**Single-pole power distribution block**

**Who needs it and why**
- Panel builders split one phase of a large supply into smaller feeds inside a control panel or switchboard.
- They need one fixed junction: two main cables in, four tap cables out.

**Connections**
- Stranded copper or aluminium cable, stripped on site, with no crimped lugs.
- Mains: 500 kcmil to 4 AWG (20.7 to 5.9 mm bare).
- Taps: 4/0 to 6 AWG (13.4 to 4.7 mm bare).
- Installers carry hex keys: 3/8 in for mains, at 42.4 N m, and 5/16 in for taps, at 31.1 N m.
- All wiring tools reach in from the front of the panel.

**Mounting**
- Flat earthed back plate, with two holes 120.7 mm apart for 1/4-20 or M6 screws.
- Room for each pole: 85 mm wide, 155 mm long, 100 mm high, also with terminals open.
- At most 650 g, so that one hand can hold it while the other starts the screws.

**Electrical duty**
- 600 V, 760 A continuous, conductors to 90 °C, to UL 1059.
- Temperature rise at most 50 K.
- Live metal to plate and panel screws: at least 9.5 mm through air and 12.7 mm over surfaces.
- No live metal above the insulation in service, with any cable in the range.
- A 10 kA fault pushes the live metal sideways with 320 N; it must stay in place.

**Environment**
- Dry, indoors, inside a closed enclosure. Wiring and service are done with the power off.

**Making**
- 10,000 a year, by a maker of electrical fittings.
- Moulds open in one straight line, without side cores.
- Assembly is by hand at one bench.

The designer's answer:

**1. What the cables and keys do to the block**

Tightening is the heaviest mechanical load. With a friction factor of 0.2, a main screw of 19.05 mm presses with 42.4 / (0.2 × 0.01905) = 11 kN. Waxed threads may bring the factor down to 0.15, and then it is 15 kN. A 14.29 mm tap screw gives 11 to 14.5 kN in the same way. These forces close inside the metal, between thread and cable. The torque does not: it has to pass through the insulation to the two panel screws, as 42.4 / 0.1207 = 351 N sideways on each.

The smallest cable is the hard case for the threads, because the screw has then run deepest. The largest is the hard case for height, because the screw then stands tallest.

**2. Six ports in an 85 mm width**

Four taps side by side would need four 14.7 mm bores and five walls of about 2.8 mm, 73 mm in all. Gaps and insulating walls add about 20 mm, which makes 93 mm and breaks the width limit. So the taps go in two rows of two, 18.1 mm apart in height, at the opposite end from the two mains. All ports share two columns 27 mm apart.

The lower taps must still be tightened from the front. Their bores run on under the upper pair to screws in an open valley between two towers. The installer wires them first and strips their cables longer, since these bores are 41.5 mm deep against 19 mm through the upper tower.

The main bores are 23 mm and the tap bores 14.7 mm, which leaves 2.3 and 1.3 mm of play on the largest cables. Round floors centre the small ones.

**3. One aluminium connector**

The connector is 6061-T6, tin plated, 55.6 mm wide, 76.2 mm long and 42 mm high above its seat. Copper carries more current for its section, but here the ports and threads set the size. The same body, about 90 cm³, would weigh 0.8 kg in copper and break the mass limit alone.

The tightest section for the whole current lies at the foot of the main tower, where a sight notch meets the main bores. It has about 675 mm², so 760 A gives 1.1 A/mm². The upper taps are fed through about 500 mm² of their tower, at 380 / 500 = 0.8 A/mm².

**4. Screws that suit both ends of the cable range**

The screws are tin-plated aluminium 2618, so screw and body expand alike. Steel would expand about half as much and ease its grip as the body warms.

- **Main screw, 3/4-16 × 25.4 mm.** On a 500 kcmil cable its top is 0.7 mm below the walls at first touch, and it sinks as the strands flatten. A screw 3.2 mm longer would stand 2.5 mm above them. One 3.2 mm shorter would keep under two threads, averaged round the hole, when tight on 4 AWG.
- **Tap screw, 9/16-18 × 15.9 mm.** It meets a 4/0 cable in the upper tower with 4.0 threads engaged. A 19 mm screw would stand about 1 mm above the walls.

A tap screw is nearly as wide as its bore, so the bore's sides would stop it before it gripped 6 AWG. A 14.5 mm relief below each tap thread lets it down to 1.5 mm above the floor. The groove left there holds about 9 mm², and 6 AWG has 13.3 mm² of metal, so the cable is tight first.

**5. Holding live metal without threads in plastic**

The connector sits on a pedestal 36 mm above the plate. A moulded-in threaded insert could hold it, but cables that pry on the connector would pull on the insert's grip. Instead, one M6 × 35 screw in the valley passes through connector and pedestal into a steel tee nut below. At 3 N m it clamps with 3 / (0.2 × 0.006) = 2.5 kN. The flange spreads this over about 330 mm² of plastic, at 7.5 MPa.

A key under the connector, 55.6 × 12.4 × 3 mm, lies in a groove 12.7 mm wide and 3.4 mm deep. It clears the groove's floor by 0.4 mm, so the flat pedestal is the only seat. The key takes the wrench torque. With pressure rising towards its ends the lever is 37 mm, so each half carries 1.15 kN on about 58 mm²: 20 MPa on average and 40 MPa at the ends. The fault's 320 N meets the end of the key at about 11 MPa on average, even with no help from friction.

**6. Distance to earth**

Screw and nut are live, so they end 28 mm above the plate, in a well. The connector's ends are about 26 mm through air from the panel screws, even with a tall socket head on a washer, and about 45 mm along the plastic. The block feeds feeder circuits, which want 25.4 mm through air, so the seats of these screws are 8.8 mm deep. Seats of 4.8 mm would leave 24.7 mm, even without the washer.

The walls rise 10.9 mm above the connector. Top and ends stay open for keys, cables and cooling air.

**7. A base that leaves a straight-opening mould**

The base is flame-retardant PBT with 30% glass, which stays stiff beside 90 °C conductors. It measures 76.2 × 139.7 × 88.9 mm.

- Outer walls and ends lean 1.2° and 1.5°, the channel 1° and the cores 0.6°.
- Floor and pedestal are cored from below to 3 mm skins over 2 mm ribs.
- Four corner feet and two pads at the panel screws touch the plate; the rest is 0.8 mm clear.
- The gate sits on the 4.5 mm rear rim, which feeds both walls through their solid ends.

**Making, at 10,000 blocks a year**

- **Base:** injection moulded. It needs draft, rounded corners and no undercuts.
- **Connector:** extruded, sawn to 55.6 mm, drilled and tapped, then tin plated. Towers, valley, key and a sight notch all run across the width, so one section gives them. Casting could leave pores in the threads.
- **Set screws:** turned from bar, with the hex socket broached over a pilot hole that has 1 mm of chip room, then tin plated.
- **Label:** polyester film, die cut with round corners.
- **Bought:** M6 × 35 hexagon screw, conical spring washer, M6 tee nut.

**Assembly**

1. Put the tee nut on its three pegs from below; a post in the nest holds it up.
2. Wax the six set screws and run them into the connector.
3. Lower the connector on to the pedestal, key in groove.
4. Fit washer and retaining screw, and tighten to 3 N m.
5. Stick on the label.

**Check against the brief**

- **Room:** met. 76.2 × 139.7 × 88.9 mm in a room of 85 × 155 × 100 mm; main screws backed clear of their bores reach 90.5 mm.
- **Mass:** met, 545 g against at most 650 g.
- **Mounting:** met. Two 7.1 mm holes, 120.7 mm apart.
- **Cable range:** met for entry. Grip on the smallest cables is to be tested.
- **Keys and access:** met. Sockets of 9.6 and 8 mm take the 9.53 and 7.94 mm keys, and all six face the front.
- **Torque:** to be tested. The worst thread is that of a tap tight on 6 AWG, with about 3.1 threads averaged round the hole: 14.5 kN / (π × 14.29 × 4.4 × 0.75) = 98 MPa, against about 140 MPa at yield.
- **Spacings:** met. At least about 26 mm through air and 28 mm over surfaces, where the brief asks for 9.5 and 12.7 mm.
- **Live metal below the insulation:** shown only at drawn sizes, and thinly at first: a main screw touches the largest cable with its top 0.7 mm below the walls. Once tight it should be about 4 mm below them. The tolerances of cable, connector and walls must be added up before release; if they use up the margin, the walls must rise.
- **Temperature rise at 760 A, and UL 1059:** to be tested. The loss is estimated at 10 W, mostly at the contacts.
- **10 kA fault:** the key carries the push by calculation, at 11 MPa where such PBT breaks at about 60 MPa when 90 °C hot; the full fault is to be tested.
- **Making:** met. The base leaves a straight-opening mould without side cores, and assembly is by hand.

**Weak spots**

- The set screws are not captive. An upper tap screw with its port open hangs on 3.1 threads.
- The walls are up to 5.9 mm thick above their cored roots, so they cool slowly and may sink. The mould maker must work this out before the mould is cut; deeper slots in the wall roots would thin them.
- The open top relies on the enclosure, whose metal door must keep its own distance: 25.4 mm from the main screws, so about 114 mm from the plate. This stays open until the buyer confirms that depth.
- A damaged thread in the connector means a new block.

design.py (build123d, millimetres) builds the pieces and their assembly, and ends with product, the parts list, where each made piece names the folder of its shop programs. Its other words: bodies: what moves as one, the first standing still; joins: how the copies of a body hold; joints: a tree, each at 0 in the pose drawn; stops: copies that meet at the end of a range; order: each copy with the way it comes from, and how far; show: about six seconds of the product at work; stands: false if it is held, hung or bolted down; mounted: what a wall, door or bench holds; comes_out: pulls right out; part_of: the larger machine; yearly: how many are made in a year; spec: the ratings, loads, sizes and flows of such a product; tools: tool points with their payload.

FILE: design.py
"""Single-pole power distribution block, 600 V, 760 A: two main cables in, four taps out."""
from math import floor, radians, sqrt, tan
from types import SimpleNamespace as Sizes

from build123d import *


# Base
BASE_W, BASE_L, BASE_H = 76.2, 139.7, 88.9
FOOT, FOOT_H = 9, 0.8
FLOOR_Z = 17
CHANNEL_W, CHANNEL_DRAFT = 62.7, 1
WALL_DRAFT, END_DRAFT = 1.2, 1.5
WALL_CORNER_R, OUTER_R, INNER_R, ROOT_R, LIP_R = 13.5, 2.4, 1.2, 0.6, 0.3
PEDESTAL_L, PEDESTAL_Z, PEDESTAL_R = 50, 36, 6.4
MOUNT_PITCH, MOUNT_D, COUNTERBORE_D, COUNTERBORE_H = 120.7, 7.1, 12.7, 8.8  # for 1/4-20 UNC or M6 panel screws
KEYWAY_W, KEYWAY_H, KEYWAY_R, KEYWAY_LEAD = 12.7, 3.4, 0.4, 0.5  # keyway across the pedestal
SKIN, RIM, CORE_DRAFT = 3, 2.2, 0.6  # cored underside
FRONT_RIM, REAR_RIM = 3.6, 4.5  # the walls fill and pack through the thick rear rim and their solid ends
GATE_W, GATE_H = 8, 3  # upright flat on the rear rim, where the gate is trimmed
RIB, RIB_R, RIB_PITCH, CROSS_RIBS = 2, 1.2, 23.4, 5
SLOT_W, SLOT_H = 2.6, 15  # beside the floor, the coring goes on up into the thick roots of the walls
MOUNT_BOSS_D, PAD_D = 13.5, 13  # the mounting bosses stand on the panel and join the rim
WELL_D, BARREL_HOLE, PEG_D = 26.6, 8.5, 3.2  # the live tee nut lies in a well, 28 above the panel, on three pegs

# Set screws: 3/4-16 UNF x 1 in for a 3/8 in hex key, and 9/16-18 UNF x 5/8 in for a 5/16 in hex key
MAIN_SCREW = Sizes(d=19.05, pitch=IN / 16, flats=9.6, mouth=12.7, hole_chamfer=0.6,
                   length=25.4, socket=13, point=3.7, tip=10.5)  # stays below the walls on a 500 kcmil cable
TAP_SCREW = Sizes(d=14.29, pitch=IN / 18, flats=8, mouth=10.5, hole_chamfer=0.2,
                  length=15.9, point=1.2, tip=11.7,  # the short point leaves four threads in the tower on a 4/0 cable
                  socket=11)
SCREW_CHAMFER, PROUD = 1, 0.8
PILOT_OVER, CHIP_ROOM, DRILL_POINT = 0.1, 1, 140  # pilot hole of the socket

# Connector; heights are above its seat
BODY_W, BODY_L, BODY_H, EDGE_R = 55.6, 76.2, 42, 0.4
TAP_TOWER, MAIN_TOWER = 19, 28.6
BEAD, BEAD_H = 0.6, 1.4  # along the top of the main tower
NOTCH, NOTCH_H = 2.2, 3.2  # along its foot: opens a sight window into each main port
VALLEY_H = 25.8
KEY_PLAY, KEY_END_PLAY = 0.3, 0.6  # across and along the keyway
KEY_W, KEY_H = KEYWAY_W - KEY_PLAY, 3  # takes torque and side loads into the base, and clears the keyway's floor
CLEAR_D = 9  # for the retaining screw and the barrel of its nut

# Ports, two in a row: bore, its height and the end it opens to; then the place of its screw
COLUMN_PITCH = 27
TAP_BORE = 14.7  # for 4/0 to 6 AWG stranded cable
MAIN_BORE = 23  # for 500 kcmil to 4 AWG stranded cable
UPPER = Sizes(bore=TAP_BORE, axis=28.9, end=-1, screw=TAP_SCREW, y=(TAP_TOWER - BODY_L) / 2, top=BODY_H, entry=0,
              depth=19.5)  # opens into the valley
LOWER = Sizes(bore=TAP_BORE, axis=10.8, end=-1, screw=TAP_SCREW, entry=0,
              y=-7, top=VALLEY_H, depth=41.5)  # runs under the tap tower to a screw in the valley
MAIN = Sizes(bore=MAIN_BORE, axis=17.6, end=1, screw=MAIN_SCREW, y=(BODY_L - MAIN_TOWER) / 2, top=BODY_H,
             entry=0.8, depth=27.5)  # chamfered lead-in; the drill's cone stops the cable
# Thread relief in the tap ports: the screw runs down to a 6 AWG cable, which lies in the groove that is left of the bore
RELIEF_D, GROOVE_H = 14.5, 1.5  # the lead of the tap runs out in it

# Retaining screw in the middle of the valley, ISO 4017: it clamps the pedestal between the connector and a tee nut
HEAD_FLATS, HEAD_H, HEAD_FACE = 10, 4, 9.6
BOLT_D, BOLT_L, BOLT_PITCH = 6, 35, 1
WASHER_BORE, WASHER_D, WASHER_H = 6.4, 14, 1.9
NUT_H, BARREL_D, FLANGE_D, FLANGE_H, NUT_HOLE, NUT_SINK, NUT_PCD = 10, 8, 25, 1.5, 3.5, 5.4, 17.5

LABEL_L, LABEL_H, LABEL_R, LABEL_T, LABEL_Z = 76.2, 47, 3, 0.1, 55

UP = (Align.CENTER, Align.CENTER, Align.MIN)
DOWN = (Align.CENTER, Align.CENTER, Align.MAX)
STANDING = (Align.CENTER, Align.MIN)
COLUMNS = (-COLUMN_PITCH / 2, COLUMN_PITCH / 2)
SEAT_Z, KEYWAY_Z = FLOOR_Z - COUNTERBORE_H, PEDESTAL_Z - KEYWAY_H
SCREW_Z, VALLEY_Z, NUT_Z = PEDESTAL_Z + PROUD, PEDESTAL_Z + VALLEY_H, KEYWAY_Z - SKIN
PEGS = PolarLocations(NUT_PCD / 2, 3).locations


def lean(height, angle):
    return height * tan(radians(angle))


def drill_tip(d):
    return lean(d / 2, 90 - DRILL_POINT / 2)


def ledge(port):
    """Height at which the thread relief of a tap port ends; the round floor of the bore stays below it."""
    return port.axis - port.bore / 2 + GROOVE_H


def drilled(d, depth, entry=0):
    """A blind hole from z = 0 down, with its cone and the chamfer at its mouth."""
    with BuildPart() as hole:
        Cylinder(d / 2, depth, align=DOWN)
        with Locations((0, 0, -depth)):
            Cone(0, d / 2, drill_tip(d), align=DOWN)
        if entry:
            Cone(d / 2, d / 2 + entry, entry, align=DOWN)
    return hole.part


def drafted(outline, height):
    """A moulded pocket from z = 0 up."""
    with BuildPart() as pocket:
        extrude(outline, height)
        draft(pocket.faces().filter_by(Axis.Z, reverse=True), Plane.XY, CORE_DRAFT)
        fillet(pocket.edges().group_by(Axis.Z)[-1], ROOT_R)
    return pocket.part


def channel():
    """The room between the walls, over floor and pedestal."""
    with BuildPart() as room:
        with BuildSketch(Plane.XZ), Locations((0, FLOOR_Z)):
            Trapezoid(CHANNEL_W + 2 * lean(BASE_H, CHANNEL_DRAFT), BASE_H, 90 + CHANNEL_DRAFT, align=STANDING)
        extrude(amount=BASE_L, both=True)
        with BuildSketch(Plane.YZ), Locations((0, FLOOR_Z)):
            Trapezoid(PEDESTAL_L, PEDESTAL_Z - FLOOR_Z, 90 - END_DRAFT, align=STANDING)
        extrude(amount=BASE_W, both=True, mode=Mode.SUBTRACT)
        fillet(room.edges().filter_by(Axis.X).group_by(Axis.Z)[0].sort_by(Axis.Y)[1:3], PEDESTAL_R)
        fillet(room.edges().filter_by(Axis.X, reverse=True).filter_by_position(Axis.Z, 0, PEDESTAL_Z + 1), ROOT_R)
    return room.part


def underside():
    """The room under the base: pockets between ribs and bosses, the relief between the feet, the mounting holes."""
    with BuildSketch() as pockets:
        with Locations((0, (FRONT_RIM - REAR_RIM) / 2)):
            Rectangle(BASE_W - 2 * RIM, BASE_L - FRONT_RIM - REAR_RIM)
        Rectangle(RIB, BASE_L, mode=Mode.SUBTRACT)
        with GridLocations(0, RIB_PITCH, 1, CROSS_RIBS):
            Rectangle(BASE_W, RIB, mode=Mode.SUBTRACT)
        with GridLocations(0, MOUNT_PITCH, 1, 2):
            Circle(MOUNT_BOSS_D / 2, mode=Mode.SUBTRACT)
        Circle(WELL_D / 2 + RIB, mode=Mode.SUBTRACT)
        fillet(pockets.vertices(), RIB_R)
        Circle(WELL_D / 2)
    between_slots = Face.make_rect(BASE_W - 2 * (RIM + SLOT_W), BASE_L)
    with BuildPart() as room:
        for pocket in pockets.faces():
            if abs(pocket.center().Y) < RIB_PITCH:
                add(drafted(pocket, PEDESTAL_Z - SKIN))
            else:
                add([drafted(pocket, FLOOR_Z - SKIN), drafted(pocket - between_slots, FLOOR_Z - SKIN + SLOT_H)])
        # Floor of the keyway, and cups round the seats of the panel screws
        with Locations((0, 0, NUT_Z)):
            Box(BODY_W + 2 * SKIN, KEYWAY_W + 2 * SKIN, KEYWAY_H, align=UP, mode=Mode.SUBTRACT)
        with BuildSketch(Plane.XY.offset(FLOOR_Z - SKIN)), GridLocations(0, MOUNT_PITCH, 1, 2):
            Circle(COUNTERBORE_D / 2 + RIM)
        extrude(amount=-COUNTERBORE_H, taper=CORE_DRAFT, mode=Mode.SUBTRACT)
        # Pegs that keep the tee nut from turning, and the mounting holes
        with Locations((0, 0, NUT_Z)), Locations(PEGS):
            Cylinder(PEG_D / 2, FLANGE_H, align=DOWN, mode=Mode.SUBTRACT)
        with BuildSketch(Plane.XY.offset(SEAT_Z)), GridLocations(0, MOUNT_PITCH, 1, 2):
            Circle(MOUNT_D / 2)
        extrude(amount=-SEAT_Z, taper=-CORE_DRAFT)
        # Relief that leaves four feet and two pads
        with BuildSketch():
            Rectangle(BASE_W - 2 * FOOT, BASE_L)
            Rectangle(BASE_W, BASE_L - 2 * FOOT)
            with GridLocations(0, MOUNT_PITCH, 1, 2):
                Circle(PAD_D / 2, mode=Mode.SUBTRACT)
        extrude(amount=FOOT_H)
    return room.part


def make_base():
    with BuildPart() as base:
        # Drafted block with round upper corners
        with BuildSketch(Plane.YZ) as side:
            Trapezoid(BASE_L, BASE_H, 90 - END_DRAFT, align=STANDING)
            fillet(side.vertices().group_by(Axis.Y)[-1], WALL_CORNER_R)
        extrude(amount=BASE_W, both=True)
        with BuildSketch(Plane.XZ):
            Trapezoid(BASE_W, BASE_H, 90 - WALL_DRAFT, align=STANDING)
        extrude(amount=BASE_L, both=True, mode=Mode.INTERSECT)
        fillet(base.edges().filter_by(Axis.X, reverse=True).filter_by_position(Axis.Z, FLOOR_Z, BASE_H + 1), OUTER_R)
        # Channel, rounded all along its rim
        add(channel(), mode=Mode.SUBTRACT)
        fillet(base.edges().filter_by(Axis.X).group_by(Axis.Z)[1].sort_by(Axis.Y)[0], INNER_R)
        # Cored underside, and the flat for the gate
        add(underside(), mode=Mode.SUBTRACT)
        with Locations((0, (BASE_L - RIM) / 2, FOOT_H)):
            Box(GATE_W, RIM, GATE_H, align=UP)
        # Keyway, the tee nut's hole and the seats of the panel screws
        with BuildSketch(Plane.XY.offset(PEDESTAL_Z)):
            RectangleRounded(BODY_W + KEY_END_PLAY, KEYWAY_W, KEYWAY_R)
        extrude(amount=-KEYWAY_H, taper=CORE_DRAFT, mode=Mode.SUBTRACT)
        chamfer(base.edges(Select.LAST).group_by(Axis.Z)[-1], KEYWAY_LEAD)
        with Locations((0, 0, KEYWAY_Z)):
            Hole(BARREL_HOLE / 2, SKIN)
        with Locations((0, 0, FLOOR_Z)), GridLocations(0, MOUNT_PITCH, 1, 2):
            Hole(COUNTERBORE_D / 2, COUNTERBORE_H)
        fillet(base.edges(Select.LAST).group_by(Axis.Z)[-1], LIP_R)
    return base.part


def connector_section():
    """The extruded section, in y and z: key below, tap tower, valley and main tower above."""
    end, face = BODY_L / 2, BODY_L / 2 - MAIN_TOWER
    with BuildSketch() as profile:
        Polygon((-end, 0), (-KEY_W / 2, 0), (-KEY_W / 2, -KEY_H), (KEY_W / 2, -KEY_H), (KEY_W / 2, 0), (end, 0),
                (end, BODY_H), (face - BEAD, BODY_H), (face - BEAD, BODY_H - BEAD_H), (face, BODY_H - BEAD_H - BEAD),
                (face, VALLEY_H + NOTCH_H), (face + NOTCH, VALLEY_H + NOTCH_H), (face + NOTCH, VALLEY_H),
                (TAP_TOWER - end, VALLEY_H), (TAP_TOWER - end, BODY_H), (-end, BODY_H), align=None)
        fillet(profile.vertices(), EDGE_R)
    return profile.sketch


def make_connector():
    with BuildPart() as connector:
        with BuildSketch(Plane.YZ):
            add(connector_section())
        extrude(amount=BODY_W / 2, both=True)
        for port in (MAIN, UPPER, LOWER):
            bore = drilled(port.bore, port.depth, port.entry)
            with Locations(*[Location((x, port.end * BODY_L / 2, port.axis), (-90 * port.end, 0, 0)) for x in COLUMNS]):
                add(bore, mode=Mode.SUBTRACT)
            with Locations(*[(x, port.y, port.top) for x in COLUMNS]):  # tapped down to the axis of the bore
                CounterSinkHole(port.screw.d / 2, port.screw.d / 2 + port.screw.hole_chamfer, port.top - port.axis, 90)
        with Locations(*[(x, port.y, ledge(port)) for port in (UPPER, LOWER) for x in COLUMNS]):
            Cylinder(RELIEF_D / 2, TAP_BORE / 2 - GROOVE_H, align=UP, mode=Mode.SUBTRACT)
        Hole(CLEAR_D / 2)
    return connector.part


def set_screw(size):
    """Headless, with a hex socket in its top face, z = 0, and a flat point."""
    pilot = size.flats + PILOT_OVER
    with BuildPart() as screw:
        Cylinder(size.d / 2, size.length - size.point, align=DOWN)
        chamfer(screw.edges().sort_by(Axis.Z)[-1], SCREW_CHAMFER)
        with Locations((0, 0, -size.length)):
            Cone(size.tip / 2, size.d / 2, size.point, align=UP)
        add(drilled(pilot, size.socket + CHIP_ROOM, (size.mouth - pilot) / 2), mode=Mode.SUBTRACT)
        with BuildSketch():
            RegularPolygon(size.flats / 2, 6, major_radius=False)
        extrude(amount=-size.socket, mode=Mode.SUBTRACT)
    return screw.part


def make_main_screw():
    return set_screw(MAIN_SCREW)


def make_tap_screw():
    return set_screw(TAP_SCREW)


def make_retaining_screw():
    with BuildPart() as screw:
        with BuildSketch():
            RegularPolygon(HEAD_FLATS / 2, 6, major_radius=False)
        extrude(amount=HEAD_H)
        Cone(HEAD_FACE / 2 + lean(HEAD_H, 60), HEAD_FACE / 2, HEAD_H, align=UP, mode=Mode.INTERSECT)
        Cylinder(BOLT_D / 2, BOLT_L, align=DOWN)
    return screw.part


def make_lock_washer():
    with BuildPart() as washer:
        Cylinder(WASHER_D / 2, WASHER_H, align=UP)
        Hole(WASHER_BORE / 2)
    return washer.part


def make_tee_nut():
    with BuildPart() as nut:
        Cylinder(FLANGE_D / 2, FLANGE_H, align=UP)
        with Locations((0, 0, FLANGE_H)):
            Cylinder(BARREL_D / 2, NUT_H, align=DOWN)
            with Locations(PEGS):
                CounterSinkHole(NUT_HOLE / 2, NUT_SINK / 2, FLANGE_H, 90)
        Hole(BOLT_D / 2)
    return nut.part


def make_label():
    with BuildPart() as label:
        with BuildSketch():
            RectangleRounded(LABEL_L, LABEL_H, LABEL_R)
        extrude(amount=LABEL_T)
    return label.part


def travel(port):
    """Degrees that a set screw turns until it is off its thread, clears the port, and bottoms in the empty port."""
    screw = port.screw
    tip = port.top + PROUD - screw.length
    bottom = port.axis - sqrt(port.bore**2 - screw.d**2) / 2 - screw.point if port is MAIN else ledge(port)
    heights = {"off": port.top - screw.point, "open": port.axis + port.bore / 2, "shut": bottom}
    return {state: floor(360 * (tip - height) / screw.pitch) for state, height in heights.items()}


if __name__ == "__main__":
    main_screw, tap_screw = make_main_screw(), make_tap_screw()
    on_wall = Location((BASE_W / 2 - lean(LABEL_Z, WALL_DRAFT), 0, LABEL_Z), (0, -WALL_DRAFT, 0)) * Plane.YZ.location
    assembly = Compound(children=[
        Location((0, 0, 0)) * make_base(),  # Base-1
        Location((0, 0, NUT_Z), (180, 0, 0)) * make_tee_nut(),  # Tee nut-1
        Location((0, 0, PEDESTAL_Z)) * make_connector(),  # Connector-1
        *[Location((x, MAIN.y, SCREW_Z + MAIN.top)) * main_screw for x in COLUMNS],  # Main screw
        *[Location((x, port.y, SCREW_Z + port.top)) * tap_screw for port in (UPPER, LOWER) for x in COLUMNS],  # Tap screw
        Location((0, 0, VALLEY_Z)) * make_lock_washer(),  # Lock washer-1
        Location((0, 0, VALLEY_Z + WASHER_H)) * make_retaining_screw(),  # Retaining screw-1
        on_wall * make_label(),  # Label-1
    ])

CLAMPS = [("main 1", "Main screw-1", MAIN), ("main 2", "Main screw-2", MAIN),
          ("upper tap 1", "Tap screw-1", UPPER), ("upper tap 2", "Tap screw-2", UPPER),
          ("lower tap 1", "Tap screw-3", LOWER), ("lower tap 2", "Tap screw-4", LOWER)]

product = {
    "name": "Single-pole power distribution block",
    "yearly": 10000,
    "pieces": {
        "Base": {"folder": "base", "material": "PBT-GF30 V0", "finish": "black plastic"},
        "Connector": {"folder": "connector", "material": "aluminium 6061-T6", "finish": "tin",
                      "threads": [{"male": False, "d": port.screw.d, "pitch": port.screw.pitch,
                                   "from": [x, port.y, port.top], "to": [x, port.y, port.axis]}
                                  for port in (MAIN, UPPER, LOWER) for x in COLUMNS]},
        **{name: {"folder": folder, "material": "aluminium 2618", "finish": "tin",
                  "threads": [{"male": True, "d": size.d, "pitch": size.pitch,
                               "from": [0, 0, 0], "to": [0, 0, size.point - size.length]}]}
           for name, folder, size in (("Main screw", "main_screw", MAIN_SCREW), ("Tap screw", "tap_screw", TAP_SCREW))},
        "Label": {"folder": "label", "material": "polyester film", "finish": "#d9a425 plastic"},
        "Retaining screw": {"bought": f"ISO4017 M{BOLT_D}x{BOLT_L}"},
        "Lock washer": {"bought": "conical spring washer M6, DIN 6796, 6.4 x 14 x 1.5",
                        "material": "spring steel", "finish": "zinc steel", "grams": 1.4},
        "Tee nut": {"bought": "screw-on tee nut M6 x 10, flange 25, steel",
                    "material": "mild steel", "finish": "zinc steel", "grams": 6.7,
                    "threads": [{"male": False, "d": BOLT_D, "pitch": BOLT_PITCH,
                                 "from": [0, 0, FLANGE_H - NUT_H], "to": [0, 0, FLANGE_H]}]},
    },
    "bodies": {"block": ["Base-1"], **{name: [screw] for name, screw, _ in CLAMPS}},
    "joins": [["Label-1", "Base-1", "glue"]],  # the film's own adhesive back
    "joints": [{"name": name, "type": "screw", "on": "block", "moves": name, "at": [x, port.y, SCREW_Z + port.top],
                "axis": [0, 0, -1], "pitch": port.screw.pitch, "range": [travel(port)["off"], travel(port)["shut"]],
                "comes_out": True} for (name, _, port), x in zip(CLAMPS, COLUMNS * 3)],
    # These are the stops of empty ports; in use the installer's cable stops the screw first
    "stops": [{"joint": name, "at": travel(port)["shut"], "between": [screw, "Connector-1"]} for name, screw, port in CLAMPS],
    "order": [
        {"put": ["Base-1"]},
        {"put": ["Tee nut-1"], "from": [0, 0, -1], "travel": BASE_H},  # a post of the assembly nest holds it up
        {"group": "connector", "steps": [
            {"put": ["Connector-1"]},
            # The set screws are dipped in wax against galling, and turned in on their threads
            {"put": [screw for _, screw, _ in CLAMPS], "from": [0, 0, 1], "travel": BODY_H}]},
        {"put": ["@connector"], "from": [0, 0, 1], "travel": BASE_H},
        {"put": ["Lock washer-1"], "from": [0, 0, 1], "travel": BODY_H},
        {"put": ["Retaining screw-1"], "from": [0, 0, 1], "travel": BASE_H},  # turned in to 3 N m
        {"put": ["Label-1"], "from": [1, 0, 0], "travel": 20},
    ],
    "show": [{"move": {name: travel(port)["open"] for name, _, port in CLAMPS}, "seconds": 2},
             *[{"move": {name: 0 for name, _, port in CLAMPS if port is row}, "seconds": 1.4} for row in (LOWER, UPPER, MAIN)]],
    "stands": False,
    "mounted": ["Base-1"],
    "part_of": "enclosed power distribution panel",
    "spec": {
        "size": [BASE_L, BASE_W, BASE_H], "grams": 545,
        "volts": 600, "amps": 760, "cooling": "AN", "ip": 0,  # open: the panel gives cover, fuse and earth
        "hz": 60, "ka": 10, "watts_lost": 10,
        "mates": [["Base-1", f"holes {MOUNT_PITCH}"],  # two holes, on the centre line
                  ["Connector-1", "cable port 500 kcmil"], ["Connector-1", "cable port 4/0 AWG"],
                  ["Main screw-1", "hex key 3/8 in"], ["Tap screw-1", "hex key 5/16 in"]],
        "swap": {"pull": [0, 0, 1], "grip": "Base-1", "release": "six set screws, then two panel screws",
                 "live": False, "tools": True},
        "loads": [{"joint": "main 1", "newton_metres": 42.4}, {"joint": "upper tap 1", "newton_metres": 31.1},
                  {"joint": "lower tap 1", "newton_metres": 31.1},
                  {"on": "Connector-1", "newtons": 320, "way": [1, 0, 0]}],  # push of the next pole in a 10 kA fault
    },
}
